**Guarded robot arm work cell: product brief**

**Who needs it**
- Integrators who automate machine tending and bench work, each time for one customer's site.
- They want an enclosed, pre-wired cell with a six-axis arm that they can adapt, move in and start within days.

**Goals**
- 60 cells a year.
- Payload 12 kg, with its centre of gravity up to 120 mm in front of the tool face and 80 mm off its axis.
- Reach from the arm's main axis to its wrist: 1.25 m at 400 to 1,000 mm above the floor, to serve a machine beside an opened wall.
- A loaded 90° swing in 0.8 s; repeatability ±0.05 mm.
- Wall sections rearranged on site with hand tools.
- Entry at least 600 mm clear; nobody can be locked in.
- 600 kg of fixtures and work inside.

**Limits**
- Frame 6 ft (1,830 mm) square; fittings at most 100 mm outside it; 2.8 m high overall.
- 1,500 kg without fixtures.
- Lifted from any side by tines of 140 x 60 mm at 610 mm centres; pushed the last metres by two people; not anchored.

**Connections**
- 480 V, three phases, 15 A, 2 kW mean; air at 6.2 bar; both from above.
- Tools: eight M4 and two 4 mm pins on a 60 mm circle, round a clear 50 mm passage.
- At the tool: two 6 mm air lines, 24 V, four inputs, two outputs.

**Environment and standards**
- Indoors, 10 to 40 °C, dust and splashes; arm to IP54.
- ISO 10218-2, ISO 13857, ISO 13850, ISO 14119.

**Cost**
- Price at most USD 85,000 ex works, arm and controls included.

**Maker**
- A mid-sized machinery builder with machining, fabrication, finishing and assembly shops, and regular suppliers of castings, forgings, mouldings, pressings, gears and electronics.

---

**What the load asks of the arm**

1. **Load cases.** With the arm stretched level, the payload's centre lies 1.56 m from the shoulder. With estimated link masses of 19, 20, 13 and 3 kg, the shoulder holds about 570 N m and the elbow 210 N m. At the wrist, 12 kg × 9.81 × 0.21 m = 25 N m. Swinging about the base, the stretched arm has about 73 kg m².

**A floor that lifts, rolls and stands still**

2. **Ribbed deck.** A plain 40 mm plate would weigh 1.83² × 0.04 × 7,850 = 1,050 kg, which leaves 450 kg for everything else. We weld 12 mm S235 plate onto eight interlocking 10 mm ribs, 134 mm deep. Fork openings of 155 x 75 mm pass through skirts and ribs in both directions.
3. **Levelling casters, no anchors.** Each is rated 1,000 kg. On an uneven floor two opposite casters may carry nearly everything: (1,293 + 600) / 2 = 947 kg each on average. With the controller on one side and the arm stretched out, one of them may pass 1,000 kg, so all four pads are levelled before the cell is loaded. The pads also take the weight off the wheels. The cell's weight resists tipping with over four times the shoulder's peak torque of 1,900 N m.

**Walls that change with the site**

4. **Folded posts and mullions.** Square tube would need strips welded on to hold panels. A folded 4 mm post has its mounting flange built in, 55 mm behind the face, and its hollow carries cables and air down from above. At 240 posts a year, roll-forming tools don't pay.
5. **Two panel heights.** A wall opening is 1,932 mm high and takes two panels of 507 mm and one of 902 mm, with 3 mm gaps, or a full-height leaf. The tall panel fits at the bottom, in the middle or on top. At the bottom, it and the panel over it need flange holes 1,005 and 1,175 mm above the floor, since the nearest other rows lie 55 mm off. M5 screws from inside hold them.
6. **Polycarbonate panes, 5 mm.** Glass weighs twice as much and shatters; mesh lets splashes out. Polycarbonate grows more than steel, so 9 mm holes surround 7 mm sleeves.

**A door that can't trap anyone**

7. **Hinged leaf.** A sliding door would cover the next panel. The leaf swings 105° on 10 mm pivots. A stay with a polyurethane buffer ends the swing: 5 J in 7 mm at 200 N/mm is 1.4 kN.
8. **Guard lock.** A spring-thrown 8 mm bolt enters a 14 mm eye, so the door may sit 3 mm off its place. Power releases it. Without power, a red lever inside or a key outside draws the bolt.

**One arm for four walls**

9. **Arm in the centre.** Set 600 mm toward one wall, it would stand 1,515 mm from the opposite wall, beyond its reach. From the centre, links of 640 and 700 mm with offsets of 75 and 195 mm give 75 + 640 + √(700² + 195²) = 1,442 mm at shoulder height.
10. **Cast links.** Turret, upper arm, elbow, forearm and wrist are A356 castings; welded boxes would need many seams round the bearing seats. Base and first joint housing are cast iron, for stiffness. At its slimmest the upper arm is 97 x 64 mm with 11 mm walls, a section modulus of about 60,000 mm³, so the peak shoulder torque makes about 1,900 N m / 60,000 mm³ = 32 MPa. Near the shoulder, a 32 mm harness hole in its back wall can more than double the stress at its edge, so fatigue there must be worked out.
11. **Drives.** Cycloidal reducers carry joints 1 to 3 on their own main bearings. Hypoid gears leave the forearm and wrist hollow.

| Axis | Needs | Motor and ratio | Gives, rated / peak |
|---|---|---|---|
| J1 | swings 73 kg m² | 4.9 N m, 110:1 | 430 / 1,200 N m |
| J2 | 570 N m | 8 N m, 121:1 | 780 / 1,900 |
| J3 | 210 N m | 3.2 N m, 108:1 | 245 / 610 |
| J4 | 25 N m plus the forearm's offset | 1.27 N m, 60:1 | 55 / 160 |
| J5 | 25 N m | 1.27 N m, 50:1 | 48 / 140 |
| J6 | 9.4 N m | 0.48 N m, 40:1 | 14 / 40 |

The three main reducers are rated 490, 784 and 245 N m. J4 runs in a preloaded pair of 80 mm bearings, J5 and J6 in crossed rollers.

12. **One-sided wrist.** A fork would carry J5 on both sides, but costs a second bearing and crowds the tool's hoses. One arm beside the wrist leaves the 50 mm passage free.
13. **A stop that bends.** J1's peak torque presses on the stop post with 1,200 / 0.16 = 7.5 kN. Its 20 mm square S355 stem yields fully at 2,000 mm³ × 355 MPa / 50 mm = 14 kN, and is renewed after a crash.

**Leads through turning joints**

14. **Internal harness.** Slip rings for six motors cost more and wear. Robot cable rated ±360°/m passes through J1's hollow reducer. A hanger below the joint gives 0.54 m between clamps: 170 / 0.54 = 315°/m. Hoses carry the loops at shoulder and elbow.
15. **Bought controls.** Controller, amplifier, motors, reducers, gear sets, bearings, lock, valves and casters are bought. Stop circuits drop the drives and vent the tool's air. An air-closed gripper would then drop its part, so we pack a pilot-operated check valve with the cell. It must go on the gripper's closing port, which it keeps shut; a tee in the opening line gives its pilot, and it has a hand vent for service.

**Making 60 a year**

- Sheet and plate: laser-cut, folded and welded. Inside bend radii are mostly one sheet thickness; edges that hands meet are broken before coating.
- Panes: routed.
- Castings: sand-cast, generally with 1.5° draft and 3 mm stock on machined faces.
- Spindle, sleeves, retainers and nuts: turned, mostly in C45; tubes and bulkhead in 6061.
- Spur pair: hobbed, case-hardened, ground.
- Motor and rear covers: powder-printed PA12. Moulds would be spread over only 60 of each a year.
- Battery and lamp boards: FR4.

**Assembly and service**

1. Weld and coat the base; fit casters and arm plate.
2. Erect posts, beams and mullions.
3. Build the arm on an open stand, since its hanger reaches below its foot. Clamp the harness untwisted with J1 at zero.
4. Lower the arm through the open top.
5. Fit controller, cabinet and air panel, then the glazed panels.
6. Hang the door; fit stay, latch and lever.
7. Set zero marks and safety zones; test every stop.
8. Pack the tool's tubes and lead, and the gripper's check valve with its tee.

The J1 motor comes out through the connector window. The encoder cells are changed from outside the arm, with the controller on.

**Check against the brief**

| Target | Verdict |
|---|---|
| 60 a year | not shown: the pieces we make need only casting patterns and jigs, but the shops' hours per cell must be worked out |
| 12 kg at the given offsets | drives met, by the torques above; castings and wrist gears to be tested |
| Reach 1.25 m | met: 1,395 mm at the worst height, 1,000 mm |
| 90° in 0.8 s | met by calculation: 1,200 / 73 = 16 rad/s² up to 260°/s gives 0.62 s |
| ±0.05 mm | to be tested |
| Rearranged walls | met for panels and fixed leaves; missed for the door, which stays where its stay block is welded; moving it takes a bolted block, with pivot holes and a lock mullion at each place |
| Entry 600 mm | met: about 680 mm with the door open |
| Nobody locked in | met: mechanical release inside |
| 600 kg of fixtures and work | casters met once all four pads are levelled and the load is spread (1,893 / 4 = 473 kg on each, of 1,000); deck sag to be tested |
| Frame 1,830 mm | met: 1,830 mm over the posts |
| Fittings 100 mm | met: pendant 89, handles 61 mm |
| Height 2.8 m | met: 2,504 mm with tower light |
| 1,500 kg | met: 1,293 kg |
| Forks; no anchors | forks met: the openings are 15 mm wider and higher than the tines; tipping met, four times over; sliding to be worked out from the pads' grip |
| Two people push it | to be tested |
| Supply, air, tool face | inlets met, in the posts' caps; tool face met: eight M4 and two 4 mm pins on 60 mm, round 50 mm clear; 15 A and 2 kW mean not shown, to be worked out from the drives' duty |
| Air and signals at the tool | met in kind, but they end at the forearm's front; the tool's own leads go on through the wrist. We pack two 6 mm tubes and an eight-core lead with an M12 plug for that stretch, each 1 m long. They narrow the range of J5 and J6; how far both may still turn must be tested and set in the controller |
| 10 to 40 °C | panes met: over 837 mm between studs they outgrow the steel by 1.3 mm, and the holes leave 2 mm; arm to be tested |
| IP54, safety standards | IP54 to be tested; safety distances and stop functions to be worked out to the standards, then tested |
| Price | not costed, which must be done before release; folded sheet, sand castings and printed covers serve it |
| Started within days | not shown: to be timed on the first cell |

Weak spots; the controller holds the first two, and the others stay open:

- **J4's leads** have only about 0.35 m. Over ±190° they would twist by 540°/m, past their rating of 360°/m, so the controller holds J4 within ±120°, or 343°/m.
- **J5 and J6 at full speed together** can ask 20 × (450 + 2 × 720)°/s = 6,300 rpm of a 6,000 rpm motor. The controller then holds J6 to 675°/s, which makes 6,000 rpm.
- **The stop post** absorbs some 500 J; a stretched arm at full speed carries 750 J. J2 to J6 have no hard stops at all. Safety zones must act first; their stopping distances must be worked out, and stops added where they fall short. So J1's stop misses its need. The post must still be resized to take the full 750 J and the drive's push: over the same 36 mm of bending that makes 750 J / 36 mm + 7.5 kN = 28 kN, twice what it holds. The turret's cast lug that strikes it would then see 28 kN × 26 mm / 3,070 mm³, or about 240 MPa, which is beyond the yield of A356. Lug, seat and screws must therefore be worked out together with the post.
- **A flung 12 kg part** carries 330 J at 7.4 m/s from J1 alone, and more if J2 and J3 move it at full speed together. The panes must be tested for it, and the speed limited to what they hold; if that costs the 0.8 s swing, they must be thicker.
- **The open top** relies on safety zones that keep the tool away from its edge. How far away must be set by ISO 13857, or a roof fitted.

The model that follows still has the weak stop post, which holds up its release. Can you accept a door that stays on its present wall?

design.py (build123d, millimetres) builds the pieces and their assembly, and ends with product, the parts list, where each made piece names the folder of its shop programs. Part 1 of 8:

FILE: design.py
"""Movable guarded work cell, 6 ft square, with a six-axis hollow-wrist arm of 12 kg payload."""

import math
from bisect import bisect
from collections import namedtuple
from functools import cache
from itertools import accumulate

from build123d import *


# ---------------------------------------------------------------- Base
CELL_W, CELL_H, DECK_Z = 1830, 2185, 178
HALF = CELL_W / 2
CORNER_R = 36
DECK_T = 12
DECK_SEAM = 452
SKIRT_T, SKIRT_BEND, SKIRT_LIP, SKIRT_Z = 6, 8, 60, 16
NOTCH_Z, NOTCH_TOP, NOTCH_FOOT, NOTCH_R = 100, 632, 578, 30  # cut back at the corners for the casters
FORK_W, FORK_H, FORK_PITCH, FORK_Z = 155, 75, 610, 50
RIB_T, RIB_Z, RIB_PLAY, RIB_GAP = 10, 32, 0.8, 1.5  # interlocking ribs under the deck
RIB_LINES = (-DECK_SEAM, -130, 130, DECK_SEAM)
CASTER_AT, CASTER_H, CASTER_TOP, CASTER_TOP_T, CASTER_BOLTS = 790, 130, 120, 8, 96
CASTER_PLATE, CASTER_PLATE_T = 200, 12
WHEEL_D, WHEEL_W, WHEEL_TRAIL, AXLE_D = 96, 52, 56, 20
PAD_D, PAD_H, PAD_OFFSET = 62, 16, 32
CABLE_COVER, CABLE_COVER_AT, CABLE_COVER_LIP = (72, 370, 24), (320, -75), 20  # over the arm's two cables
ARM_PLATE, ARM_PLATE_BOLTS, DECK_PIN = 460, 410, (13, 30)
ARM_PLATE_T = 19.6  # 20 plate, ground on both faces
# The J1 motor is let down into a well under plate and deck, tipped, and drawn out through the window of the connector plate. The harness
#   hangs into the same well, through a bay of the hatch.
HATCH = [(*corner, 8) for corner in ((-65, -150), (65, -150), (65, -25), (120, -25), (120, 50), (-65, 50))]
WELL_Z, WELL_T = 42, 4

# ---------------------------------------------------------------- Frame
POST_W, POST_T = 100, 4
REBATE, FLANGE_W, FLANGE_HOLE = 55, 36, 19  # the flange that carries the modules: depth, width, line of holes
FLANGE_ROWS = (270, 440, 610, 780, 950, 1005, 1120, 1175, 1290, 1515, 1685, 1855, 2025)
HINGE_ROWS, HINGE_PITCH, HINGE_LINE = (420, 1950), 32, 72  # spare holes for outside hinges
PLATE_T = 6
POST_PLATE_Z = (DECK_Z, 820, 1536, CELL_H - PLATE_T)
POST_BOLTS, POST_WAY, WAY_HOLE = ((73, 33), (33, 73)), (38, 38), 32.4
BEAM_H, BEAM_D, BEAM_T = 75, 80, 4
BEAM_L, BEAM_Z = CELL_W - 2 * POST_W, CELL_H - BEAM_H
BEAM_BOLTS, BEAM_STIFFENER, BEAM_WAY = ((27, 22), (27, 53)), 480, 20
BEAM_SPARES, POST_SPARES = ((-26, 68), (26, 68), (0, 36)), ((82, 62), (62, 82))  # small holes for a roof and for fittings
MULLION_W, MULLION_T = 74, 3
MULLION_BOLTS, WIRE_WAY = ((-19, 30), (19, 30)), 58
PANEL_HOLE = 22.5  # IEC 60947-5-1 mounting hole
BUTTON_Z = (1487, 1417, 1347, 1277)  # emergency stop, stop, reset, start
BUTTON_STRIP_Z, BUTTON_STRIP, MARKER_AT = 1378, (280, 38), (1154, -22)  # the knock-out round the four buttons; a small hole below it
LAMP_Z, LAMP_L, LAMP_W, LAMP_BOLTS = 1040, 158, 40, 120
HANDLE_Z, HANDLE_PITCH, HANDLE_LINE, HANDLE_OUT, HANDLE_D = 1183, 114, 66, 52, 17

# ---------------------------------------------------------------- Modules and leaves
ZONE_X = (MULLION_W + BEAM_L) / 4
ZONE_BOLT = ZONE_X - MULLION_W / 2 - FLANGE_HOLE
SHEET_T, RETURN_W, MODULE_RETURN = 2, 30, 24
MODULE_W, MODULE_GAP, MODULE_Z, MODULE_BOLT = 772, 3, 185, 85
SHORT, MEDIUM = 510, 905
WINDOW_W, WINDOW_MARGIN, WINDOW_R = 672, 50, 25
CLINCH_HOLE, STUD_HOLE, STANDOFF_HOLE = {4: 5.4, 5: 6.4}, 5, 7.1  # for clinch nuts, M5 studs and M5 standoffs
PANE_T, PANE_LAP, PANE_SIDE, PANE_HOLE = 5, 30, 25, 9  # wide holes let the polycarbonate grow
STUD_X, STUD_OUT, STUD_ASIDE, STUD_PITCH = 230, 16, 11, 250  # studs hold a pane on all four sides, so far apart at most
PANE_NUT = (7, 20)  # its sleeve bears on the steel, so that its flange holds the pane without crushing it
LEAF_W, LEAF_H, LEAF_D, LEAF_Z = 768, 1918, 52, 1147
LEAF_ROWS = (270, 1290, 2025)
LEAF_WINDOW_W, LOWER_WINDOW, UPPER_WINDOW, WINDOW_SAG = 530, (-827, -112), (118, 725), 18
BAND_W, BAND_H, BAND_BOLTS = 744, 140, 120
RAIL_H, RAIL_LIP, RAIL_SLOT, RAIL_SLOT_X = 158, 15, (215, 70), 215
GUSSET_END, GUSSET_MID = 95, 45
KEYHOLE = (180, 22, 34)  # in a fixed leaf, behind its band: length, width and eye
SIGN_W, SIGN_H, SIGN_T, SIGN_Y = 380, 156, 1, 838
PIVOT_EDGE, PIVOT_DEPTH, PIVOT_D, PIVOT_L, TOP_PIN_L = 14, 13, 10, 20, 90  # concealed pivots
PIVOT_X = PIVOT_EDGE - LEAF_W / 2
DOOR_SWING = 105
STAY_W, STAY_T, STAY_DEPTH, STAY_ON_DOOR, STAY_ON_BEAM = 30, 8, 72, 150, 400  # pins from the door's pivot
STAY_PIN, STAY_WASHER, STAY_SPARE = (12, 12), (13, 24, 2.5), (6, 14)  # the slot runs on past dead centre and past the buffer's stroke
STAY_LUG, STAY_BLOCK, STAY_ANVIL = (80, 20), (80, 25), 20  # length and thickness; the face that the buffer meets, from the pin
STAY_BUFFER, BUFFER_STUD, STAY_SHIM = (20, 30), (6, 10), (12, 18, 1.2)
LEVER_X, LEVER_L, LEVER_OUT, LEVER_LIFT, ROSE = 171, 140, 56, 30, (164, 40, 5)
SPINDLE_D, SQUARE, ESCAPE_DEPTH = 14, 9, 86
LATCH_L, LATCH_W, LATCH_T, LATCH_DEPTH = 185, 20, 4, 22
ACTUATOR_EYE, ACTUATOR_W, ACTUATOR_FOOT, ACTUATOR_BOLTS = 232, 24, (50, 6), ((156, 0), (176, 0))  # from the spindle
DOOR_PLAY = 3  # the door may sit so far off its place, each way, and still lock and open
LOCK, LOCK_AT, LOCK_EAR_T, LOCK_SLOT = (56, 110, 53), (-3, 35), 4, (20, 28)  # from the mullion's middle and the lever's height
LOCK_STUDS = [(LOCK_AT[0], LOCK_AT[1] + way * (LOCK[1] / 2 + 9)) for way in (-1, 1)]
BOLT_D, BOLT_TRAVEL, BOLT_DEPTHS, TAPPET_D = 8, 12, (17, 40), 4
RELEASE_X, RELEASE_D, RELEASE_TURN, RELEASE_CAM, RELEASE_TRACK, RELEASE_CAM_DEPTH = 7, 8, 90, 26, 10, 36  # the lock's release shaft
RELEASE_GRIP, RELEASE_DEPTH, KEY_HOLE = (60, 20, 12), 98, 14  # its red lever inside, and the way to its key head from outside
TRAY_D, TRAY_W, TRAY_FLANGE = 100, 684, 32
AIR_AXIS, AIR_Y = 43, 52  # the air line: in front of the tray's back, above its middle
INLET_X, FILTER_X, VALVES_X, VALVES_Y = -184, -108, 122, 42
AIR_BOLTS = {"Inlet valve": (INLET_X, AIR_Y, 36), "Filter regulator": (FILTER_X, AIR_Y, 44), "Valve block": (VALVES_X, VALVES_Y, 110)}
PLUG_COCK_D, SUPPLY_PORT = 24, (-22, -14)  # the inlet valve's turning plug, and its port behind
PIPE_D, PIPE_PITCH, PIPE_DEPTH = 13.16, 1.337, 11  # ISO 228 G1/4 ports
NIPPLE_HEX, NIPPLE_L, PORT_GAP, FILTER_W = (17, 5), 25, 8, 70  # a double nipple joins the inlet valve to the filter regulator
PADLOCK_R = 34  # the eyes of knob and body meet when the air is shut off
TRAY_WAY, PORT_HOLE = (-290, -52), 30  # in the tray's floor; behind the units

# ---------------------------------------------------------------- Cabinet and controller
CABINET_W, CABINET_H, CABINET_D, CABINET_LIP = 620, 898, 260, 35
CABINET_DOOR_W, CABINET_DOOR_D, CABINET_SWING = 600, 20, 110
GASKET_W, GASKET_T, GASKET_SQUEEZE = 14, 6, 2  # in the door; a rim round the opening presses into it
CABINET_HINGE_Y, KNUCKLE_D, KNUCKLE_L = 340, 10, 30
HINGE_SCREWS = ((23, -8), (23, -21))
TURN_X, TURN_Y, CAM_L = 247, 368, 40
CAM_RAMP, CAM_RAMP_ANGLE = 2.4, 25  # on its leading edge; it draws the door onto the gasket
CRADLE_T, CRADLE_D, CRADLE_WINDOW = 3, 275, (100, 750)
CRADLE_BOLTS = ((-130, -300), (-130, 0), (-130, 300))
GLAND_X, GLAND_DEPTH = (-265, -215, -165, -115), 150
BACK_PLATE, BACK_PLATE_T, BACK_BOLTS, SPACER_L = (530, 820), 4, (490, 780), 12
DIN_ROWS, DIN_X, DIN_L, DIN_H = (290, 20, -250), -80, 340, 7.5  # EN 60715 rail, 35 x 7.5
DUCT_ROWS, DUCT_L, DUCT_W, DUCT_H = (155, -115, -345), 440, 40, 60
LAMP_BOARD, LAMP_BOARD_AT, BOARD_T, BOARD_R, BOARD_MARGIN, STANDOFF_L = (100, 70), (175, 20), 1.6, 3, 5, 10
LAMP_SUPPLY, LAMP_INPUTS, LAMP_OUTPUTS, LAMP_PLUG_H = (-34, -27), (-10, -27), (-10, 27), 9.5  # first pins of its plugs
CONTROLLER_W, CONTROLLER_H, CONTROLLER_D = 600, 496, 470
CONTROLLER_X, CONTROLLER_FRONT, CONTROLLER_DOOR, SKID_H = -50, 13, 35, 18
SKID_X, SKID_BOLT = 220, 503
FILLER_LEG, FILLER_BOLTS = 45, ((-82, -170), (-82, 170))
TOWER_D, TOWER_STEM, TOWER_BASE, TOWER_LAMP, TOWER_BUZZER = 42, 100, 45, 42, 48
PENDANT, CRADLE_SHELF = (170, 330, 60), 66

# ---------------------------------------------------------------- Arm: axes
J2_HEIGHT, J2_FORWARD, UPPER_ARM_L, J4_OFFSET, FOREARM_L, FLANGE_L = 450, 75, 640, 195, 700, 75
BASE_HEADING, J1_POSE, J2_LEAN, FOREARM_DIP = 90, 90, 20, 32
DRAFT, LEAST_DRAFT, STOCK, END_STOCK = 1.5, 1.1, 3, 4.5  # of the sand castings; a face along the pull has its stock at the parting

# ---------------------------------------------------------------- Arm: bought drives
Motor = namedtuple("Motor", "square pcd screw pilot flange stator brake encoder shaft reach tip lead")
J1_MOTOR = Motor(100, 115, 6, 80, 10, 115, 32, 26, 19, 32, 6, 9)
J2_MOTOR = Motor(130, 145, 8, 110, 12, 108, 32, 24, 24, 45, 8, 11)
J3_MOTOR = Motor(80, 90, 5, 70, 9, 115, 30, 24, 16, 35, 5, 7)
J45_MOTOR = Motor(60, 70, 5, 50, 7, 78, 28, 22, 14, 30, 5, 6)
J6_MOTOR = Motor(40, 46, 3, 30, 5, 68, 28, 20, 8, 25, 0, 6)
TIP_DEPTH = {5: 14, 6: 16, 8: 19}  # of the thread in a shaft's end
PILOT_H, SHAFT_SHOULDER = 3, 4
PLUG_L, PLUG_W, PLUG_H = 14, 16, 11
Reducer = namedtuple("Reducer", "rim pcd screw body out out_pcd out_screw spigot flange height passage offset")
J1_REDUCER = Reducer(222, 204, 8, 186, 168, 130, 10, 18, 22, 50, 48, 68)
J2_REDUCER = Reducer(189, 172, 8, 156, 136, 110, 10, 24, 20, 50, 0, 0)
J3_REDUCER = Reducer(133, 123, 5, 112, 94, 76, 8, 18, 18, 44, 0, 0)
CASE_SCREWS, OUTPUT_SCREWS, REGISTER = 12, 8, 4
MAIN_PIN, CASE_PIN = (8, 20), (5, 12)  # spring pins that clock the joints
Input = namedtuple("Input", "sleeve sleeve_end pinion pinion_end")
J1_INPUT, J2_INPUT, J3_INPUT = Input(28, 36.5, 24, 67), Input(36, 49, 24, 73), Input(26, 39, 16, 60)
J1_RATIO, J2_RATIO, J3_RATIO, J4_HYPOID, J5_HYPOID, J6_HYPOID, J6_BEVEL = 110, 121, 108, 31, 50, 20, 2
J4_BEARING, J4_SEAL, GUIDE_SEAL = (80, 100, 10), (85, 100, 9), (56, 70, 8)  # bore, outside, width
WRIST_BEARING, WRIST_SEAL, TUBE_SEAL = (70, 86, 8), (75, 85, 4), (54, 66, 6)
SHAFT_BEARING, CROSS_BEARING = (15, 28, 7), (15, 35, 11)  # angular contact
SPLINE = (6, 11, 14, 3)  # ISO 14: teeth, minor and major diameter, width
J4_PINION_BEARING, J5_FRONT_BEARING, THRUST_BEARING = (15, 35, 11.75), (17, 40, 13.25), (25, 47, 15)  # tapered roller
SHIM_T, MESH_SHIM_T, MESH_GAP, NIP = 2, 1, 0.5, 0.2  # shims behind outer rings and behind gears; room to set a gear; gap under a retainer
CENTRE_SEAL = (45, 58, 7)
SHAFT_SHIM = (15, 21, MESH_SHIM_T)  # DIN 988
GEAR_WASHER = (5.5, 20, 2)
O_RING_GROOVE, CASE_O_RING, BULKHEAD_O_RING = (2, 1.15), 93, 142  # width and depth for a cord of 1.5; bores
PASSAGE = 50  # through forearm and wrist
MARK_W, MARK_DEPTH = 1.5, 1  # each axis has a pair of zero marks

# ---------------------------------------------------------------- Arm: base (x forward, z up from its foot)
FOOT, FOOT_T, FOOT_BOLTS, DOWEL_D = 340, 24, 300, 10
FOOT_DOWELS, FOOT_EYES = ((150, -110), (150, 110)), (220, 304)  # dowels, and threads for lifting eyes
BASE_H, BASE_D, BASE_TOP_D, BASE_WALL, BASE_BORE, BASE_PCD = 200, 326, 304, 10, 260, 282
BOX_L, BOX_W, BOX_H = 240, 256, 182
BOX_WINDOW, BOX_WINDOW_Z = (176, 116), 99  # the J1 motor comes out this way
CONNECTOR_PLATE, CONNECTOR_PLATE_T, CONNECTOR_BOLTS = (216, 140), 3, (196, 120)
CONNECTORS, EARTH_AT = ((70, 36), (70, 0), (70, -36)), (97, -18)  # signals and two air lines
POWER_AT, POWER_FLANGE, POWER_BOLTS, POWER_CUT_OUT, POWER_HOOD = (-18, -31), (140, 43), (130, 32), (112, 35), (120, 43, 84)  # size 24 B
BATTERY_AT, BATTERY_BOX, BATTERY_FLANGE, BATTERY_PITCH = (-18, 26), (116, 54, 30), (136, 62, 3), 127
BATTERY_BOARD = (110, 38)  # on the back of the box
BATTERY_PLUG, ENCODER_PLUGS = (-41, -7), [(11 * k - 21, -10) for k in range(6)]  # first pins
SEAT_D, SEAT_FLANGE, SEAT_H, SEAT_SPIGOT, SEAT_WAY, SEAT_RIM, SEAT_RIM_H = 300, 16, 36, 5, 40, 182, 6  # the J1 housing on the base's rim
CENTRE_SEAT, LID_D, LID_T, GREASE_GAP = 12, 154, 8, 2  # a tube and a lid keep the grease of axis 1 from the harness
BASE_CLIP, PILLAR_L = (-45, -68), 60
DROP_X, DROP_Z, DROP_R, DROP_CLIP_Z = 8, -130, 40, 15  # the harness drops into the well before the J1 motor, and rises along axis 1
HANGER_W, HANGER_T, HANGER_FOOT, HANGER_BOLT_X, HANGER_EDGE, HANGER_R = 45, 6, 50, 38, 12, 6  # carries the clips of that drop
HANGER_SUNK, HANGER_PLAY = 2, 0.5  # its foot lies in a recess of the J1 housing
EAR, EAR_X, EAR_H, EAR_SEAT = (72, 136), 140, 20, 147  # carries the stop of axis 1
STOP_X, STOP_T, STOP_STEM, STOP_H, STOP_FOOT, STOP_PITCH, STOP_BUFFER = 162, 20, 20, 100, (116, 24), 90, (3, 34)
TURRET_Z = BASE_H + SEAT_H - REGISTER + J1_REDUCER.height

# ---------------------------------------------------------------- Arm: links (x forward, y up, z to the arm's right)
ARM_SIDE = 105  # from the middle plane to the upper arm
J2_AT = (J2_FORWARD, J2_HEIGHT - TURRET_Z)
TURRET_D, TURRET_FLANGE, J2_BARREL = 230, 22, 212
LUG_REACH, LUG_W, LUG_ROOT, LUG_ROOT_W, LUG_UNDER, LUG_TOP = 170, 24, 134, 44, 6, 38  # behind the turret; it meets the stop of axis 1
J1_OUTLET, OUTLET_WALL = polar(87, 225), 21
OUTLET_PAD, OUTLET_PAD_TOP, OUTLET_PAD_REACH, EYE_Z = (34, 30), 42, 82, 10  # a rib on the flange, and a thread for a lifting eye on the barrel
J2_FACE = ARM_SIDE + REGISTER - J2_REDUCER.height
J2_MOTOR_FACE, SHROUD, SHROUD_FACE, SHROUD_POCKET, SHROUD_R = 20, 176, -70, 138, 34
J2_COVER_D, J2_COVER_BOLTS = 82, 156
TURRET_NECK = [(26, -88, 92, -86, 86, 2.2, 0), (55, -70, 104, -68, 68, 2.5, 0), (90, -46, 128, -58, 58, 3, 0), (125, -20, 150, -54, 54, 3, 0),
               (160, 0, 158, -52, 52, 3, 0)]
TURRET_ROOM = [(12, -66, 66, -62, 62, 2.2, 0), (45, -62, 78, -56, 54, 2.4, 0), (76, -42, 92, -46, 34, 2.6, 0),
               (106, -4, 96, -44, 10, 2.6, 0)]
TURRET_WAY, ARM_WAY, ELBOW_WAY_D = 36, 32, 28
OFF_MIDDLE, TURRET_WAY_Y, TURRET_WAY_RISE, TURRET_LINER_AT = 5, 42, 55, 48  # the harness leaves axis 1 to the rear and upward
LINER_BORE, LINER_L, HOSE_CLIP_W, HOSE_D = 24, 40, 9, 26  # split rubber liners, which hose clips close on the harness

ARM_T = 76
ARM_WALL = 11  # stays open for the hubs to feed it as it freezes
ARM_ROWS = [(x, y0, y1, 5 + thin, ARM_T - 5 - thin, n, ARM_T / 2) for x, y0, y1, thin, n in (
    (-105, -105, 105, 0, 6), (8, -104, 105, 0, 6), (60, -80, 103, 0, 6), (115, -32, 101, 0, 5), (180, -4, 107, 1, 4.5), (250, 12, 113, 1, 4.5),
    (325, 18, 115, 1, 4.5),
    (400, 12, 109, 1, 4.5), (470, -4, 98, 1, 4.5), (535, -30, 87, 0, 5), (590, -62, 77, 0, 6), (634, -74, 74, 0, 6), (714, -74, 74, 0, 6))]
Hub = namedtuple("Hub", "x boss pocket floor cap_pcd reducer")
ARM_HUBS = (Hub(0, 178, 134, 26, 158, J2_REDUCER), Hub(UPPER_ARM_L, 130, 96, 22, 115, J3_REDUCER))
CORE_PLUGS, PLUG_D, PLUG_T, PLUG_SEAT = ((183, 56), (340, 68), (495, 46)), 50, 3, 12
ARM_WAYS, ARM_LINERS, CAP_T = (135, 530), (88, 77), 3
HUB_MIDDLE, HUB_RECESS, HUB_LIP, TOOLING_PITCH = 52, 10, 15, 22  # a hub's middle stays as cast; its tooling holes let the grease out
CLAMP_RING_T = 6

ELBOW_R, ELBOW_RISE, ELBOW_SIDES, ELBOW_EDGE = 78, 32, (-55, 60), 16
J3_FACE = ARM_SIDE + REGISTER - J3_REDUCER.height
J3_MOTOR_FACE, J3_BOSS, J3_BOSS_FACE, J3_POCKET, J3_COVER_D, J3_COVER_BOLTS = 33, 124, -60, 88, 96, 106
J4_REAR, J4_FRONT, J4_BARREL, J4_NOSE = 120, 274, 188, 134
NOSE_T, NOSE_ROOT, NOSE_PCD = 12, 142, 118  # the retainer of the bearings of axis 4
J4_FACE = J4_FRONT - NOSE_T
J4_CHAMBER, J4_BULKHEAD_X, J4_GEAR_ROOM, J4_SHOULDER = 164, 156, 138, 4
J4_BEARING_X, SPINDLE_FLANGE, SPINDLE_PCD, SPINDLE_T, SPINDLE_PILOT = (208, 250), 124, 106, 14, 70
J4_RING, J4_RING_X, J4_RING_PCD, J4_RING_PILOT = (96, 130), 190, 68, 2
J4_PINION_AT, J4_PINION_D = (182, J4_OFFSET - 45), 16
SLEEVE_D, SLEEVE_END, SLEEVE_FLOOR, COLLAR_D, COLLAR_T = 44, -62, -20, 50, 3
MODULE, MOTOR_TEETH, WHEEL_TEETH, GEAR_W, BACKLASH, J4_SLANT = 1.5, 34, 66, 12, 0.08, 258
J4_MOTOR_AT = (J4_PINION_AT[0] + MODULE * (MOTOR_TEETH + WHEEL_TEETH) / 2 * math.cos(math.radians(J4_SLANT)), J4_PINION_AT[1]
               + MODULE * (MOTOR_TEETH + WHEEL_TEETH) / 2 * math.sin(math.radians(J4_SLANT)))
J4_PAD = [(122, 30, 26), (200, 30, 26), (246, 85, 30), (246, 212, 22), (122, 212, 22)]
J4_PAD_FACE, J4_PLATE_T, J4_COVER_D, J4_COVER_EDGE = -92, 14, 30, 12
J4_PLATE_BOLTS = ((130, 122), (216, 84), (229, 184), (160, 203))
J4_COVER_BOLTS = ((134, 200), (234, 200), (236, 104), (195, 41), (136, 44), (131, 108))
J4_COVER_WALL, J4_COVER_BOSS, J4_COVER_BLEND = 4, 16, 10
ELBOW_WAY, ELBOW_RISER, RISER = (-54, 0), (141, 39.5), (15, 27)  # the harness comes in behind, and rises to the bulkhead's chamber
ELBOW_SPOUT = (40, 64)  # seats the harness's liner
PLUG_HATCH, PLUG_HATCH_AT = (120, 74), (152, 52)  # over the plugs of the J4 motor, on the side of the upper arm
REAR_COVER_D, REAR_COVER_PCD, BULKHEAD_PCD, BULKHEAD_RIM, BULKHEAD_HUB = 14, 175, 154, 6, 84
REAR_WELL_DEPTH = 14

FOREARM_X, WRIST_X, FOREARM_WALL = J4_FRONT + 2 + SPINDLE_T, 520, 6
FOREARM_ROWS = [(FOREARM_X - END_STOCK - 1, -64, 64, -64, 64, 2, 0), (312, -67, 64, -64, 65, 2.1, 0), (350, -96, 57, -61, 69, 3, 0),
                (386, -121, 46, -55, 74, 5, 0), (460, -125, 41, -54, 75, 5, 0), (WRIST_X + END_STOCK + 1, -125, 38, -52, 74, 5, 0)]
FOREARM_ENDS = (20, 14)  # walls behind and in front
SIDE_COVER, SIDE_COVER_AT, SIDE_FACE, SIDE_RIM, SIDE_COVER_T = (124, 84), (438, 6), 48, 14, 3  # over the plugs of the wrist's motors
PINION_Z, J6_RISE = 76, 5  # the J5 ring lies under its pinion and the J6 ring over its own; each pinion clears the other ring by this
J5_LINE, J6_LINE = (30, PINION_Z), (-21, PINION_Z + J6_RISE)  # the two pinion shafts
WRIST_BOLTS, WRIST_DOWELS = ((44, -12), (-37, -13), (38, 114), (-12, 114)), ((56, 26), (-36, 30))
WRIST_ROWS = [(WRIST_X - END_STOCK - 1, -52, 73, -37, 124, (4, 5), PINION_Z), (538, -51, 71, -34, 123, (4, 5), PINION_Z),
              (572, -48, 64, -12, 111, (3.5, 4), PINION_Z), (606, -46, 60, 20, 106, (3.5, 3.5), PINION_Z), (640, -45, 59, 50, 105, (4, 4), PINION_Z),
              (688, -44, 52, 54, 99, (4, 4), PINION_Z)]
CASE_D, CASE_FACES, CASE_ROOM, SWING_R, CASE_COVER_T, CASE_COVER_PCD = 112, (52, 99), 90, 96, 3, 102.5
PINION_D, PINION_WAY = 13, 23
# A wrist pinion: its bearings, the front one's place from the motor's face, its shank, where its head begins and ends short of the wrist centre,
#   and the three outside diameters of its cartridge
Shaft = namedtuple("Shaft", "line motor rear front front_at shank head cartridge")
J5_SHAFT = Shaft(J5_LINE, J45_MOTOR, THRUST_BEARING, J5_FRONT_BEARING, 106, 23, (40, 13), (59, 55, 44))
J6_SHAFT = Shaft(J6_LINE, J6_MOTOR, SHAFT_BEARING, SHAFT_BEARING, 110, 18.5, (44, 7), (38, 35, 32))
CARTRIDGE_COLLAR, CARTRIDGE_LIP, PINION_END, REAR_BEARING_AT = 4, 3, 5, 13
RING_NUT_SPAN, RING_NUT_PITCH, SPANNER_HOLE = (4, 9.5), 1, (3, 4)  # its thread, from the motor's face; holes for a pin spanner
J5_RING, J6_RING, J5_RING_PCD, J5_RING_PILOT, RING_BACK, J6_RING_T = (66, 88), (44, 62), 54, 1.5, 64.5, 6.5
CROSS_SEAT, CROSS_WAY, HUB_NECK, RING_LIP = 42.5, 30, 43, 2  # the cross shaft's bearings in the hub of the wrist housing
OUTLET_PLATE, OUTLET_PLATE_T, OUTLET_PCD, OUTLET_THREAD = 56, 3, 28, 12  # air and signals for the tool, in the forearm's front wall
WRIST_D, WRIST_NOSE, WRIST_REAR, WRIST_FRONT = 88, 102, -44, 69
WRIST_ROOM, WRIST_ROOM_END, WRIST_CORE = 78, -21, 73  # the room is milled out as far as the bevel gears reach
RETAINER_T, RETAINER_PCD, TOOL_PCD = 5, 94, 60
BEVEL_PILOT, FLANGE_PCD, FLANGE_SUNK, FLANGE_PIN, TOOL_PIN_DEPTH = 2, 62, 4.5, (4, 10), 6
COVER_WALL, COVER_FOOT = 3, 8
GREASE_PLUG_L, J4_PLUG_X, J4_PLUG_ANGLES = 8, 176, (35, -25)  # to fill and to drain a gear case
GREASE_WAY, GREASE_THREAD, GREASE_POCKET, J1_INLET_Z = 7, 12, (8, 9), 9  # to fill the reducers of axes 1 to 3
CLIP_W, CLIP_T, CLIP_TAB, SMALL_CLIP, LARGE_CLIP = 12, 1.5, 8, 22, 36  # cushioned P-clips of the harness


# ---------------------------------------------------------------- Standard sizes
PITCH = {3: 0.5, 4: 0.7, 5: 0.8, 6: 1, 8: 1.25, 10: 1.5, 12: 1.75, 16: 2}
CLEAR = {3: 3.4, 4: 4.5, 5: 5.5, 6: 6.6, 8: 9, 10: 11, 12: 13.5, 16: 17.5}
CORE = {3: 2.5, 4: 3.3, 5: 4.2, 6: 5, 8: 6.8, 10: 8.5, 12: 10.2, 16: 14}
HEAD = {3: 5.5, 4: 7, 5: 8.5, 6: 10, 8: 13, 10: 16, 12: 18, 16: 24}
HEX_KEY = {3: 2.5, 4: 3, 5: 4, 6: 5, 8: 6, 10: 8, 12: 10, 16: 14}
LOW_HEAD = {12: (7, 8)}  # DIN 7984: height, key
KEY = {8: (3, 1.2), 12: (4, 1.5), 14: (5, 2), 15: (5, 2), 16: (5, 2), 19: (6, 2.5), 24: (8, 3)}  # DIN 6885: width, height over the shaft
RUN_OUT = 4  # pitches of drilled hole under a blind thread
CHAMFER, KEY_PLAY, DOWEL_TRAVEL = 0.5, 0.3, 3
BEARING_GRIP, BOND_PLAY = 0.04, 0.04  # P7, for cups that are pressed in; for retaining compound
CUT = Mode.SUBTRACT
UP, DOWN = (Align.CENTER, Align.CENTER, Align.MIN), (Align.CENTER, Align.CENTER, Align.MAX)
CENTRE = ((0, 0),)


# ---------------------------------------------------------------- Sketches and features
def grid(width, height, x=0, y=0):
    """The four corners of a rectangle."""
    return [(x + i * width / 2, y + j * height / 2) for i, j in ((-1, -1), (1, -1), (1, 1), (-1, 1))]


def pair(width, x=0, y=0):
    return [(x - width / 2, y), (x + width / 2, y)]


def polar(radius, angle, x=0, y=0):
    return x + radius * math.cos(math.radians(angle)), y + radius * math.sin(math.radians(angle))


def ring(pcd, count, start=0, x=0, y=0):
    """A bolt circle."""
    return [polar(pcd / 2, start + 360 * k / count, x, y) for k in range(count)]


def outline(*corners):
    """A face through corners (x, y) or (x, y, radius)."""
    spots, edges, ends = [Vector(c[0], c[1]) for c in corners], [], []
    for k, (corner, spot) in enumerate(zip(corners, spots)):
        back, on = (spots[k - 1] - spot).normalized(), (spots[(k + 1) % len(spots)] - spot).normalized()
        radius, half = corner[2] if len(corner) > 2 else 0, math.radians(back.get_angle(on)) / 2
        cut = radius / math.tan(half)
        middle = spot + (back + on).normalized() * (radius / math.sin(half) - radius) if radius else None
        ends.append((spot + back * cut, middle, spot + on * cut))
    for k, (start, middle, end) in enumerate(ends):
        if (start - ends[k - 1][2]).length > 1e-6:
            edges.append(Edge.make_line(ends[k - 1][2], start))
        if middle is not None:
            edges.append(Edge.make_three_point_arc(start, middle, end))
    face = Face(Wire(edges))
    return face if face.normal_at().Z > 0 else -face


def oblong(width, height, radius=0, x=0, y=0):
    return outline(*[(*corner, radius) for corner in grid(width, height, x, y)])


def hexagon(flats):
    return outline(*ring(flats / math.cos(math.radians(30)), 6))


def slot(dowel, angle):
    """For the second dowel of a pair; it points at the first."""
    with BuildSketch() as sketch:
        SlotCenterToCenter(DOWEL_TRAVEL, dowel, rotation=angle)
    return sketch.face()


def shifted(points, by):
    """The corners of a path, moved square to it toward its left; a path that ends where it starts is closed."""
    spots = [Vector(p[0], p[1]) for p in points]
    lefts = [Vector(a.Y - b.Y, b.X - a.X).normalized() for a, b in zip(spots, spots[1:])]
    first, last = (lefts[-1], lefts[0]) if points[0] == points[-1] else (lefts[0], lefts[-1])
    moved = [p + (a + b) * (by / (1 + a.dot(b))) for p, a, b in zip(spots, [first, *lefts], [*lefts, last])]
    return [(p.X, p.Y) for p in moved]


def inset(corners, by):
    """Anticlockwise corners (x, y, radius), moved inward."""
    moved = shifted([*corners, corners[0]], by)
    turns = [turn_at(corners[k - 1], c, corners[(k + 1) % len(corners)]) for k, c in enumerate(corners)]
    return [(*p, max(c[2] - by * way, 3)) for p, c, way in zip(moved, corners, turns)]


def turn_at(a, b, c):
    return 1 if (b[0] - a[0]) * (c[1] - b[1]) > (b[1] - a[1]) * (c[0] - b[0]) else -1


def folded(points, thickness, radii=None):
    """The section of a folded sheet that lies to the left of a path; inside radii of one thickness unless given."""
    turns = [turn_at(*points[k:k + 3]) for k in range(len(points) - 2)]
    radii = radii or [thickness] * len(turns)
    near = [0, *(r + thickness * (way > 0) for r, way in zip(radii, turns)), 0]
    far = [0, *(r + thickness * (way < 0) for r, way in zip(radii, turns)), 0]
    return outline(*[(*p, r) for p, r in zip(points, near)], *[(*p, r) for p, r in zip(shifted(points, thickness), far)][::-1])


def pad(face, start, end, plane=Plane.XY, mode=Mode.ADD):
    """Extrudes a sketch between two heights over a plane."""
    extrude(plane.offset(start) * face, amount=end - start, dir=plane.z_dir, mode=mode)


def boss(diameter, start, end, at=CENTRE, plane=Plane.XY, mode=Mode.ADD):
    """Cylinders between two heights over a plane."""
    with Locations(*[plane.location * Pos(x, y, min(start, end)) for x, y in at]):
        Cylinder(diameter / 2, abs(end - start), align=UP, mode=mode)


def bore(diameter, start, end, at=CENTRE, plane=Plane.XY):
    boss(diameter, start, end, at, plane, CUT)


def turned(profile, at=CENTRE, plane=Plane.XY, mode=Mode.ADD):
    """Revolves a profile of (diameter, height) or (diameter, height, radius) about a plane's normal."""
    solid = Solid.revolve(Plane.XZ * outline(*[(p[0] / 2, *p[1:]) for p in profile]), 360, Axis.Z)
    with Locations(*[plane.location * Pos(x, y) for x, y in at]):
        add(solid, mode=mode)


def turned_part(profile):
    with BuildPart() as part:
        turned(profile)
    return part.part


def tube(inside, outside, length):
    return [(inside, 0), (outside, 0), (outside, length), (inside, length)]


def fit_bore(diameter, mouth, floor, at=CENTRE, plane=Plane.XY):
    """A seat with a lead-in at its mouth."""
    turned([(0, mouth), (diameter + 2 * CHAMFER, mouth), (diameter, mouth + math.copysign(CHAMFER, floor - mouth)), (diameter, floor), (0, floor)],
           at, plane, CUT)


def tapped(size, depth, at, plane=Plane.XY, drilled=None):
    """Blind threads under a plane, with the drilled hole that runs on beneath them."""
    floor = drilled or depth + RUN_OUT * PITCH[size]
    turned([(0, 0), (size, 0), (size, -depth), (CORE[size], -depth), (CORE[size], -floor), (0, -floor - 0.18 * CORE[size])], at, plane, CUT)


def counterbored(size, sunk, depth, at, plane=Plane.XY):
    """Holes for cap screws whose heads bear `sunk` under a plane."""
    bore(HEAD[size] + 1, 0, -sunk, at, plane)
    bore(CLEAR[size], 0, -depth, at, plane)


def countersunk(size, depth, at, plane=Plane.XY):
    """Holes for ISO 10642 screws."""
    head = 2.24 * size
    turned([(0, 0), (head, 0), (CLEAR[size], (CLEAR[size] - head) / 2), (CLEAR[size], -depth), (0, -depth)], at, plane, CUT)


def pin_depth(pin):
    return pin[1] / 2 + 1


def pin_hole(pin, at, plane=Plane.XY):
    """Takes one half of a spring pin."""
    bore(pin[0], 0, -pin_depth(pin), [at], plane)


def mark_line(start, end, angle, x=0, y=0):
    return polar(start, angle, x, y), polar(end, angle, x, y)


def zero_mark(line, plane=Plane.XY):
    """A groove under a plane; it lines up with its mate on the next link when the axis stands at zero."""
    start, end = line
    with BuildSketch() as groove:
        SlotCenterPoint((Vector(start) + Vector(end)) / 2, start, MARK_W)
    pad(groove.face(), 0, -MARK_DEPTH, plane, CUT)


def grease_port(plane, depth):
    """A drilled way under a plane, with an M8 x 1 thread for its plug."""
    bore(8, 0, -GREASE_THREAD, plane=plane)
    bore(GREASE_WAY, 0, -depth, plane=plane)


def keyed(shaft, start, end, plane=Plane.XY, mode=CUT):
    """A shaft's key along +x, or the keyway that takes it."""
    width, height = KEY[shaft]
    top = shaft / 2 + height + KEY_PLAY * (mode == CUT)
    pad(oblong(top, width, x=top / 2), start, end, plane, mode)


def flipped(plane):
    """The same plane and x, seen from its other side."""
    return Plane(plane.origin, plane.x_dir, -plane.z_dir)


def sector(radius, start, end):
    return Face(Wire([Edge.make_line((0, 0), polar(radius, start)),
                      Edge.make_three_point_arc(*[polar(radius, a) for a in (start, (start + end) / 2, end)]),
                      Edge.make_line(polar(radius, end), (0, 0))]))


def pan(width, height, depth, lip=0):
    """A sheet pan with its face on z = 0: four walls, and a return on the two upright ones."""
    x, y, clear = width / 2, height / 2, 2 * SHEET_T
    walls = [(x, -depth), (x, 0), (-x, 0), (-x, -depth)]
    pad(folded([(x - lip, -depth), *walls, (lip - x, -depth)] if lip else walls, SHEET_T), clear - y, y - clear, Plane.XZ)
    pad(folded([(y, -depth), (y, 0), (-y, 0), (-y, -depth)], SHEET_T), clear - x, x - clear, Plane.YZ)


# ---------------------------------------------------------------- Sculpted castings
def cross_section(x, y0, y1, z0, z1, n, mid, slope):
    """The outline across X at x: y0 to y1 wide at height mid, z0 to z1 high. Both halves lean in from mid by slope, the draft.

    n: 2 an ellipse, 3 full, 6 nearly square; (above, below) if they differ.
    """
    y, half, edges = (y0 + y1) / 2, (y1 - y0) / 2, []
    for high, power in zip((z1 - mid, z0 - mid), n if isinstance(n, tuple) else (n, n)):
        lean = min(slope * abs(high), 0.6 * half)
        turns = [k * math.pi / 400 for k in range(401)]
        rise = [abs(math.sin(t)) ** (2 / power) if 0 < k < 400 else 0 for k, t in enumerate(turns)]
        fine = [Vector(x, y + (half - lean * r) * math.copysign(abs(math.cos(t)) ** (2 / power), math.cos(t)), mid + high * r)
                for t, r in zip(turns, rise)]
        run = [0, *accumulate((b - a).length for a, b in zip(fine, fine[1:]))]
        spots = [(bisect(run, s := run[-1] * k / 12) - 1, s) for k in range(1, 12)]
        points = [fine[0], *(fine[i] + (fine[i + 1] - fine[i]) * ((s - run[i]) / (run[i + 1] - run[i])) for i, s in spots), fine[-1]]
        ways = [Vector(0, -lean, way * high).normalized() * (run[-1] / 12) for way in (1, -1)]
        edges.append(Edge.make_spline(points, ways, parameters=list(range(13)), scale=False))
    return Wire(edges)


def rounded(s, depth, how):
    """Rows that close the end s over depth: a barrel about "z" (which narrows at its tip, for draft), or "flat" with an edge of that radius."""
    x, y0, y1, z0, z1, n, mid = s
    y, out = (y0 + y1) / 2, []
    for f in (0.12, 0.2, 0.3, 0.4, 0.5, 0.6, 0.7, 0.8, 0.87, 0.93, 0.97, 0.99, 1):
        fy, fz = (f, 1 - (1 - f) ** 4 * 1.3) if how == "z" else (1, 1)
        edge = abs(depth) * (1 - f) * (how == "flat")
        out.append((x + depth * (1 - math.sqrt(1 - f * f)), y + (y0 - y) * fy + edge, y + (y1 - y) * fy - edge, mid + (z0 - mid) * fz + edge,
                    mid + (z1 - mid) * fz - edge, n, mid))
    return out


def even(rows):
    """Rows at even steps, on curves that pass through the given ones and never overshoot them: a loft through uneven sections bulges."""
    flat = [(*r[:5], *(r[5] if isinstance(r[5], tuple) else (r[5], r[5])), r[6]) for r in rows]
    steps = [math.hypot(b[0] - a[0], max(abs(v - u) for u, v in zip(a[1:5], b[1:5]))) for a, b in zip(flat, flat[1:])]
    rates = [[(v - u) / h for u, v in zip(a, b)] for a, b, h in zip(flat, flat[1:], steps)]
    slopes = [rates[0], *([2 * p * q / (p + q) if p * q > 0 else 0 for p, q in zip(a, b)] for a, b in zip(rates, rates[1:])), rates[-1]]
    out, count = [], min(max(round(sum(steps) / 15), 20), 40)
    for i in range(count):
        s, k = i * sum(steps) / (count - 1), 0
        while k < len(steps) - 1 and s > steps[k]:
            s, k = s - steps[k], k + 1
        t, h = s / steps[k], steps[k]
        r = [(1 + 2 * t) * (1 - t) ** 2 * a + t * (1 - t) ** 2 * h * p + t * t * (3 - 2 * t) * b + t * t * (t - 1) * h * q
             for a, b, p, q in zip(flat[k], flat[k + 1], slopes[k], slopes[k + 1])]
        out.append((*r[:5], (r[5], r[6]), r[7]))
    return out


def body(rows, wall=0.0, start=None, end=None, at=Plane.XY):
    """A smooth casting along X through rows (x, y0, y1, z0, z1, n, mid), parted at mid.

    start, end: (depth, how) rounds that end. With wall: the room inside.
    """
    if wall:
        slope = lambda k, i: (rows[min(k + 1, len(rows) - 1)][i] - rows[max(k - 1, 0)][i]) / (rows[min(k + 1, len(rows) - 1)][0] - rows[max(k - 1,
                0)][0])
        rows = [(r[0], *(r[i] + wall * math.hypot(1, slope(k, i)) * (1 if i % 2 else -1) for i in range(1, 5)), *r[5:]) for k, r in enumerate(rows)]
    if start:
        rows = [*rounded(rows[0], start[0], start[1]), *rows[1:]]
    if end:
        rows = [*rows[:-1], *rounded(rows[-1], -end[0], end[1])[::-1]]
    rows = even(rows)
    near = [(rows[max(k - 1, 0)], rows[min(k + 1, len(rows) - 1)]) for k in range(len(rows))]
    steep = [min(math.hypot(1, max(abs(b[1] - a[1]), abs(b[2] - a[2])) / (b[0] - a[0])), 4) for a, b in near]
    return Solid.make_loft([at * cross_section(*r, math.tan(math.radians(DRAFT)) * s) for r, s in zip(rows, steep)])


def drafted(face, start, end, edge=0, plane=Plane.XY, draft=DRAFT):
    """A cast block that narrows from start to end, with its far edge rounded."""
    with BuildPart() as block:
        extrude(face if end > start else -face, amount=abs(end - start), taper=draft)
        if edge:
            fillet(block.faces().sort_by(Axis.Z)[-1 if end > start else 0].edges(), edge)
    return plane.offset(start).location * block.part


def drawn_end(plane):
    """Drafts the stock on a face that lies along the pull; the plane's x lies in the parting."""
    reach = 200
    lean = reach * math.tan(math.radians(LEAST_DRAFT))
    pad(outline((0, END_STOCK), (reach, END_STOCK - lean), (reach, 9), (-reach, 9), (-reach, END_STOCK - lean)), -reach, reach,
        Plane(plane.origin, plane.y_dir, plane.x_dir), CUT)


def disc(diameter, x=0, y=0):
    return Face(Wire.make_circle(diameter / 2, Plane((x, y, 0))))


# ---------------------------------------------------------------- Base
INNER = HALF - SKIRT_T
DECK_UNDER = DECK_Z - DECK_T
INWARD = Plane(origin=(0, 0, 0), x_dir=(0, 0, 1), z_dir=(0, 1, 0))  # sketch (height, x), extruded along +y
FORK_LANES = pair(FORK_PITCH, y=FORK_Z + FORK_H / 2)
DECK_PINS = pair(ARM_PLATE_BOLTS)
PIVOT_AT = (HALF - PIVOT_DEPTH, PIVOT_X - ZONE_X)
SKID_BOLTS = [(HALF - SKID_BOLT, y) for y, _ in pair(2 * SKID_X, ZONE_X + CONTROLLER_X)]
CABLE_COVER_BOLTS = (CABLE_COVER[0] + CABLE_COVER_LIP + 2 * SHEET_T, CABLE_COVER[1] - 50)


def fork_openings(start, end, plane):
    for x, z in FORK_LANES:
        pad(oblong(FORK_W, FORK_H, 6, x, z), start, end, plane, CUT)


def skirt_foot():
    """The lip that is folded in along a skirt's lower edge: (inward, up)."""
    return folded([(0, NOTCH_Z / 2), (0, SKIRT_Z), (SKIRT_LIP, SKIRT_Z)], SKIRT_T, [SKIRT_BEND])

@cache
def make_middle_skirt():
    with BuildPart() as skirt:
        pad(folded([(0, DECK_Z), (0, SKIRT_Z), (SKIRT_LIP, SKIRT_Z)], SKIRT_T, [SKIRT_BEND]), -DECK_SEAM, DECK_SEAM, Plane.YZ)
        fork_openings(0, -SKIRT_T, Plane.XZ)
    return skirt.part


@cache
def make_end_skirt():
    """Runs along one side and wraps round both of its corners."""
    wrap, foot = HALF - DECK_SEAM, SKIRT_Z + SKIRT_BEND + SKIRT_T
    with BuildPart() as skirt:
        pad(folded([(-HALF, wrap), (-HALF, 0), (HALF, 0), (HALF, wrap)], SKIRT_T, [CORNER_R - SKIRT_T] * 2), foot, DECK_Z)
        pad(skirt_foot(), -NOTCH_FOOT, NOTCH_FOOT, Plane.YZ)
        for way in (-1, 1):
            wall = Plane((way * HALF, 0, 0), (-way, 0, 0), (0, way, 0))
            pad(skirt_foot(), way * (HALF - NOTCH_FOOT), way * wrap, wall)
            notch = [(NOTCH_FOOT, foot), (NOTCH_TOP, NOTCH_Z, NOTCH_R), (HALF + 1, NOTCH_Z), (HALF + 1, foot)]
            pad(outline(*[(way * p[0], *p[1:]) for p in notch]), 0, -POST_W, Plane.XZ, CUT)
            pad(outline(*[(HALF - p[0], *p[1:]) for p in notch]), way * HALF, way * (HALF - POST_W), Plane.YZ, CUT)
        fork_openings(0, -SKIRT_T, Plane.XZ)
    return skirt.part


@cache
def make_middle_deck():
    with BuildPart() as deck:
        with BuildSketch():
            Rectangle(2 * DECK_SEAM, 2 * INNER)
        extrude(amount=DECK_T)
        bore(12, 0, DECK_T, grid(ARM_PLATE_BOLTS, ARM_PLATE_BOLTS))  # M12
        pad(outline(*HATCH), 0, DECK_T, mode=CUT)
        bore(10, 0, DECK_T, SKID_BOLTS)  # M10
        bore(6, 0, DECK_T, grid(*CABLE_COVER_BOLTS, *CABLE_COVER_AT))  # M6
        bore(DECK_PIN[0], 0, DECK_T, DECK_PINS)
        bore(8, 0, DECK_T, [(x, way * (HALF - y)) for x, y in MULLION_BOLTS for way in (-1, 1)])  # M8
    return deck.part


@cache
def make_side_deck():
    radius = CORNER_R - SKIRT_T
    with BuildPart() as deck:
        pad(outline((DECK_SEAM, -INNER), (INNER, -INNER, radius), (INNER, INNER, radius), (DECK_SEAM, INNER)), 0, DECK_T)
        bore(12, 0, DECK_T, [(HALF - x, way * (HALF - y)) for x, y in POST_BOLTS for way in (-1, 1)])  # M12
        bore(8, 0, DECK_T, [(HALF - y, x) for x, y in MULLION_BOLTS])  # M8
        bore(PANEL_HOLE, 0, DECK_T, [(HALF - POST_WAY[0], way * (HALF - POST_WAY[1])) for way in (-1, 1)])
        bore(8, 0, DECK_T, [PIVOT_AT])  # M8
    return deck.part


@cache
def make_cable_cover():
    x, y, top = CABLE_COVER[0] / 2, CABLE_COVER[1] / 2, CABLE_COVER[2]
    tip = x + SHEET_T + CABLE_COVER_LIP
    with BuildPart() as hat:
        pad(folded([(-tip, 0), (-x, 0), (-x, top), (x, top), (x, 0), (tip, 0)], SHEET_T), -y, y, Plane.XZ)
        bore(CLEAR[6], 0, SHEET_T, grid(*CABLE_COVER_BOLTS))
    return hat.part


@cache
def make_well_floor():
    """Welded between the four middle ribs."""
    side = RIB_LINES[2] - RIB_LINES[1] - RIB_T
    with BuildPart() as floor:
        with BuildSketch():
            RectangleRounded(side, side, 8)
        extrude(amount=-WELL_T)
    return floor.part


def rib(slot_from):
    """Ribs cross in half-depth slots; the forks pass through them."""
    with BuildPart() as plate:
        with BuildSketch(Plane.XZ):
            with Locations((0, (RIB_Z + DECK_UNDER) / 2)):
                Rectangle(2 * (INNER - RIB_GAP), DECK_UNDER - RIB_Z)
            with Locations(*[(x, slot_from) for x in RIB_LINES]):
                Rectangle(RIB_T + RIB_PLAY, DECK_UNDER - RIB_Z, mode=CUT)
        extrude(amount=RIB_T / 2, both=True)
        fork_openings(-RIB_T, RIB_T, Plane.XZ)
    return plate.part


@cache
def make_long_rib():
    return rib(RIB_Z)


@cache
def make_cross_rib():
    return rib(DECK_UNDER)


@cache
def make_caster_plate():
    near = INNER - CASTER_AT
    with BuildPart() as plate:
        pad(outline((near, near, CORNER_R - SKIRT_T), (near - CASTER_PLATE, near), (near - CASTER_PLATE, near - CASTER_PLATE, 30),
                    (near, near - CASTER_PLATE)), 0, CASTER_PLATE_T)
        bore(12, 0, CASTER_PLATE_T, grid(CASTER_BOLTS, CASTER_BOLTS))  # M12
        bore(PANEL_HOLE, 0, CASTER_PLATE_T, [(HALF - CASTER_AT - POST_WAY[0], HALF - CASTER_AT - POST_WAY[1])])
    return plate.part


AXLE = Plane((0, -WHEEL_TRAIL, WHEEL_D / 2), (0, 1, 0), (1, 0, 0))


@cache
def make_caster_body():
    cheek = WHEEL_W / 2 + 12
    with BuildPart() as caster:
        pad(outline((-WHEEL_TRAIL - 55, 12, 32), (PAD_OFFSET + 40, 22, 12), (PAD_OFFSET + 40, 112, 20), (-WHEEL_TRAIL - 10, 112, 25)), -cheek, cheek,
            Plane.YZ)
        bore(WHEEL_D + 8, -WHEEL_W / 2 - 1, WHEEL_W / 2 + 1, plane=AXLE)
        bore(AXLE_D + 0.1, -cheek, cheek, plane=AXLE)
        bore(20, 0, 70, [(0, PAD_OFFSET)])
        boss(76, 112, CASTER_H - CASTER_TOP_T)
        pad(oblong(CASTER_TOP, CASTER_TOP, 10), CASTER_H - CASTER_TOP_T, CASTER_H)
        bore(CLEAR[12], CASTER_H - CASTER_TOP_T, CASTER_H, grid(CASTER_BOLTS, CASTER_BOLTS))
    return caster.part


@cache
def make_caster_wheel():
    with BuildPart() as wheel:
        Cylinder(WHEEL_D / 2, WHEEL_W)
        fillet(wheel.edges().filter_by(GeomType.CIRCLE), 5)
        Cylinder(AXLE_D / 2, WHEEL_W + 24)
    return wheel.part


@cache
def make_caster_pad():
    with BuildPart() as foot:
        turned([(0, 0), (PAD_D, 0, 2), (PAD_D, PAD_H, 4), (20, PAD_H), (20, 70), (0, 70)])
    return foot.part


@cache
def make_arm_plate():
    with BuildPart() as plate:
        with BuildSketch():
            RectangleRounded(ARM_PLATE, ARM_PLATE, 15)
        extrude(amount=ARM_PLATE_T)
        bore(CLEAR[12], 0, ARM_PLATE_T, grid(ARM_PLATE_BOLTS, ARM_PLATE_BOLTS))
        bore(16, 0, ARM_PLATE_T, grid(FOOT_BOLTS, FOOT_BOLTS))  # M16
        bore(DOWEL_D, 0, ARM_PLATE_T, FOOT_DOWELS)
        bore(DECK_PIN[0], 0, ARM_PLATE_T, swapped(DECK_PINS))
        pad(Rot(0, 0, -BASE_HEADING) * outline(*HATCH), 0, ARM_PLATE_T, mode=CUT)
    return plate.part


# ---------------------------------------------------------------- Frame
HANDLE_HOLES = [(z, HANDLE_LINE) for z, _ in pair(HANDLE_PITCH, HANDLE_Z)]
TOP_PIVOT = (PIVOT_X - ZONE_X, PIVOT_DEPTH)


@cache
def make_post():
    """Stands with its outer corner on the origin; both faces carry the same holes."""
    tip = POST_W + FLANGE_W
    path = [(REBATE, tip), (REBATE, POST_W), (0, POST_W), (0, 0), (POST_W, 0), (POST_W, REBATE), (tip, REBATE)]
    with BuildPart() as post:
        pad(folded(path, POST_T, [POST_T, POST_T, CORNER_R - POST_T, POST_T, POST_T]), DECK_Z, CELL_H)
        for wall, way in ((INWARD, 1), (Plane((0, 0, 0), (0, 0, 1), (1, 0, 0)), -1)):
            stop = WIRE_WAY - BEAM_WAY / 2 - 2
            pad(oblong(2 * (BEAM_H + 1), 2 * FLANGE_W + 2 * POST_T, x=CELL_H, y=way * tip), stop, REBATE + POST_T, wall, CUT)
            bore(CLEAR[6], REBATE, REBATE + POST_T, [(z, way * (POST_W + FLANGE_HOLE)) for z in FLANGE_ROWS], wall)
            bore(5, 0, POST_T, [(z + k * HINGE_PITCH, way * HINGE_LINE) for z in HINGE_ROWS for k in (-1, 0, 1)], wall)
            bore(CLEAR[8], 0, POST_T, [(z, way * x) for z, x in HANDLE_HOLES], wall)
            bore(CLEAR[8], POST_W - POST_T, POST_W, [(foot + z, way * y) for foot in (DECK_Z, BEAM_Z) for y, z in BEAM_BOLTS], wall)
    return post.part


@cache
def make_post_plate():
    """Foot, cap and gussets of a post."""
    near, far, end = POST_T, POST_W - POST_T, REBATE + 10
    with BuildPart() as plate:
        pad(outline((near, near, CORNER_R - POST_T), (far, near, POST_T), (far, end, 8), (end, far, 8), (near, far, POST_T)), 0, PLATE_T)
        bore(WAY_HOLE, 0, PLATE_T, [POST_WAY])
        bore(CLEAR[12], 0, PLATE_T, POST_BOLTS)
        bore(CLEAR[6], 0, PLATE_T, POST_SPARES)
    return plate.part


@cache
def top_beam_channel():
    with BuildPart() as beam:
        pad(folded([(BEAM_D, BEAM_H), (0, BEAM_H), (0, 0), (BEAM_D, 0)], BEAM_T), -BEAM_L / 2, BEAM_L / 2, Plane.YZ)
        bore(PANEL_HOLE, 0, BEAM_H, [(0, WIRE_WAY)])
        bore(CLEAR[8], 0, BEAM_T, MULLION_BOLTS)
        bore(CLEAR[6], BEAM_H - BEAM_T, BEAM_H, BEAM_SPARES)
    return beam.part


@cache
def make_top_beam():
    with BuildPart() as beam:
        add(top_beam_channel())
        bore(PIVOT_D, 0, BEAM_H, [TOP_PIVOT])
    return beam.part
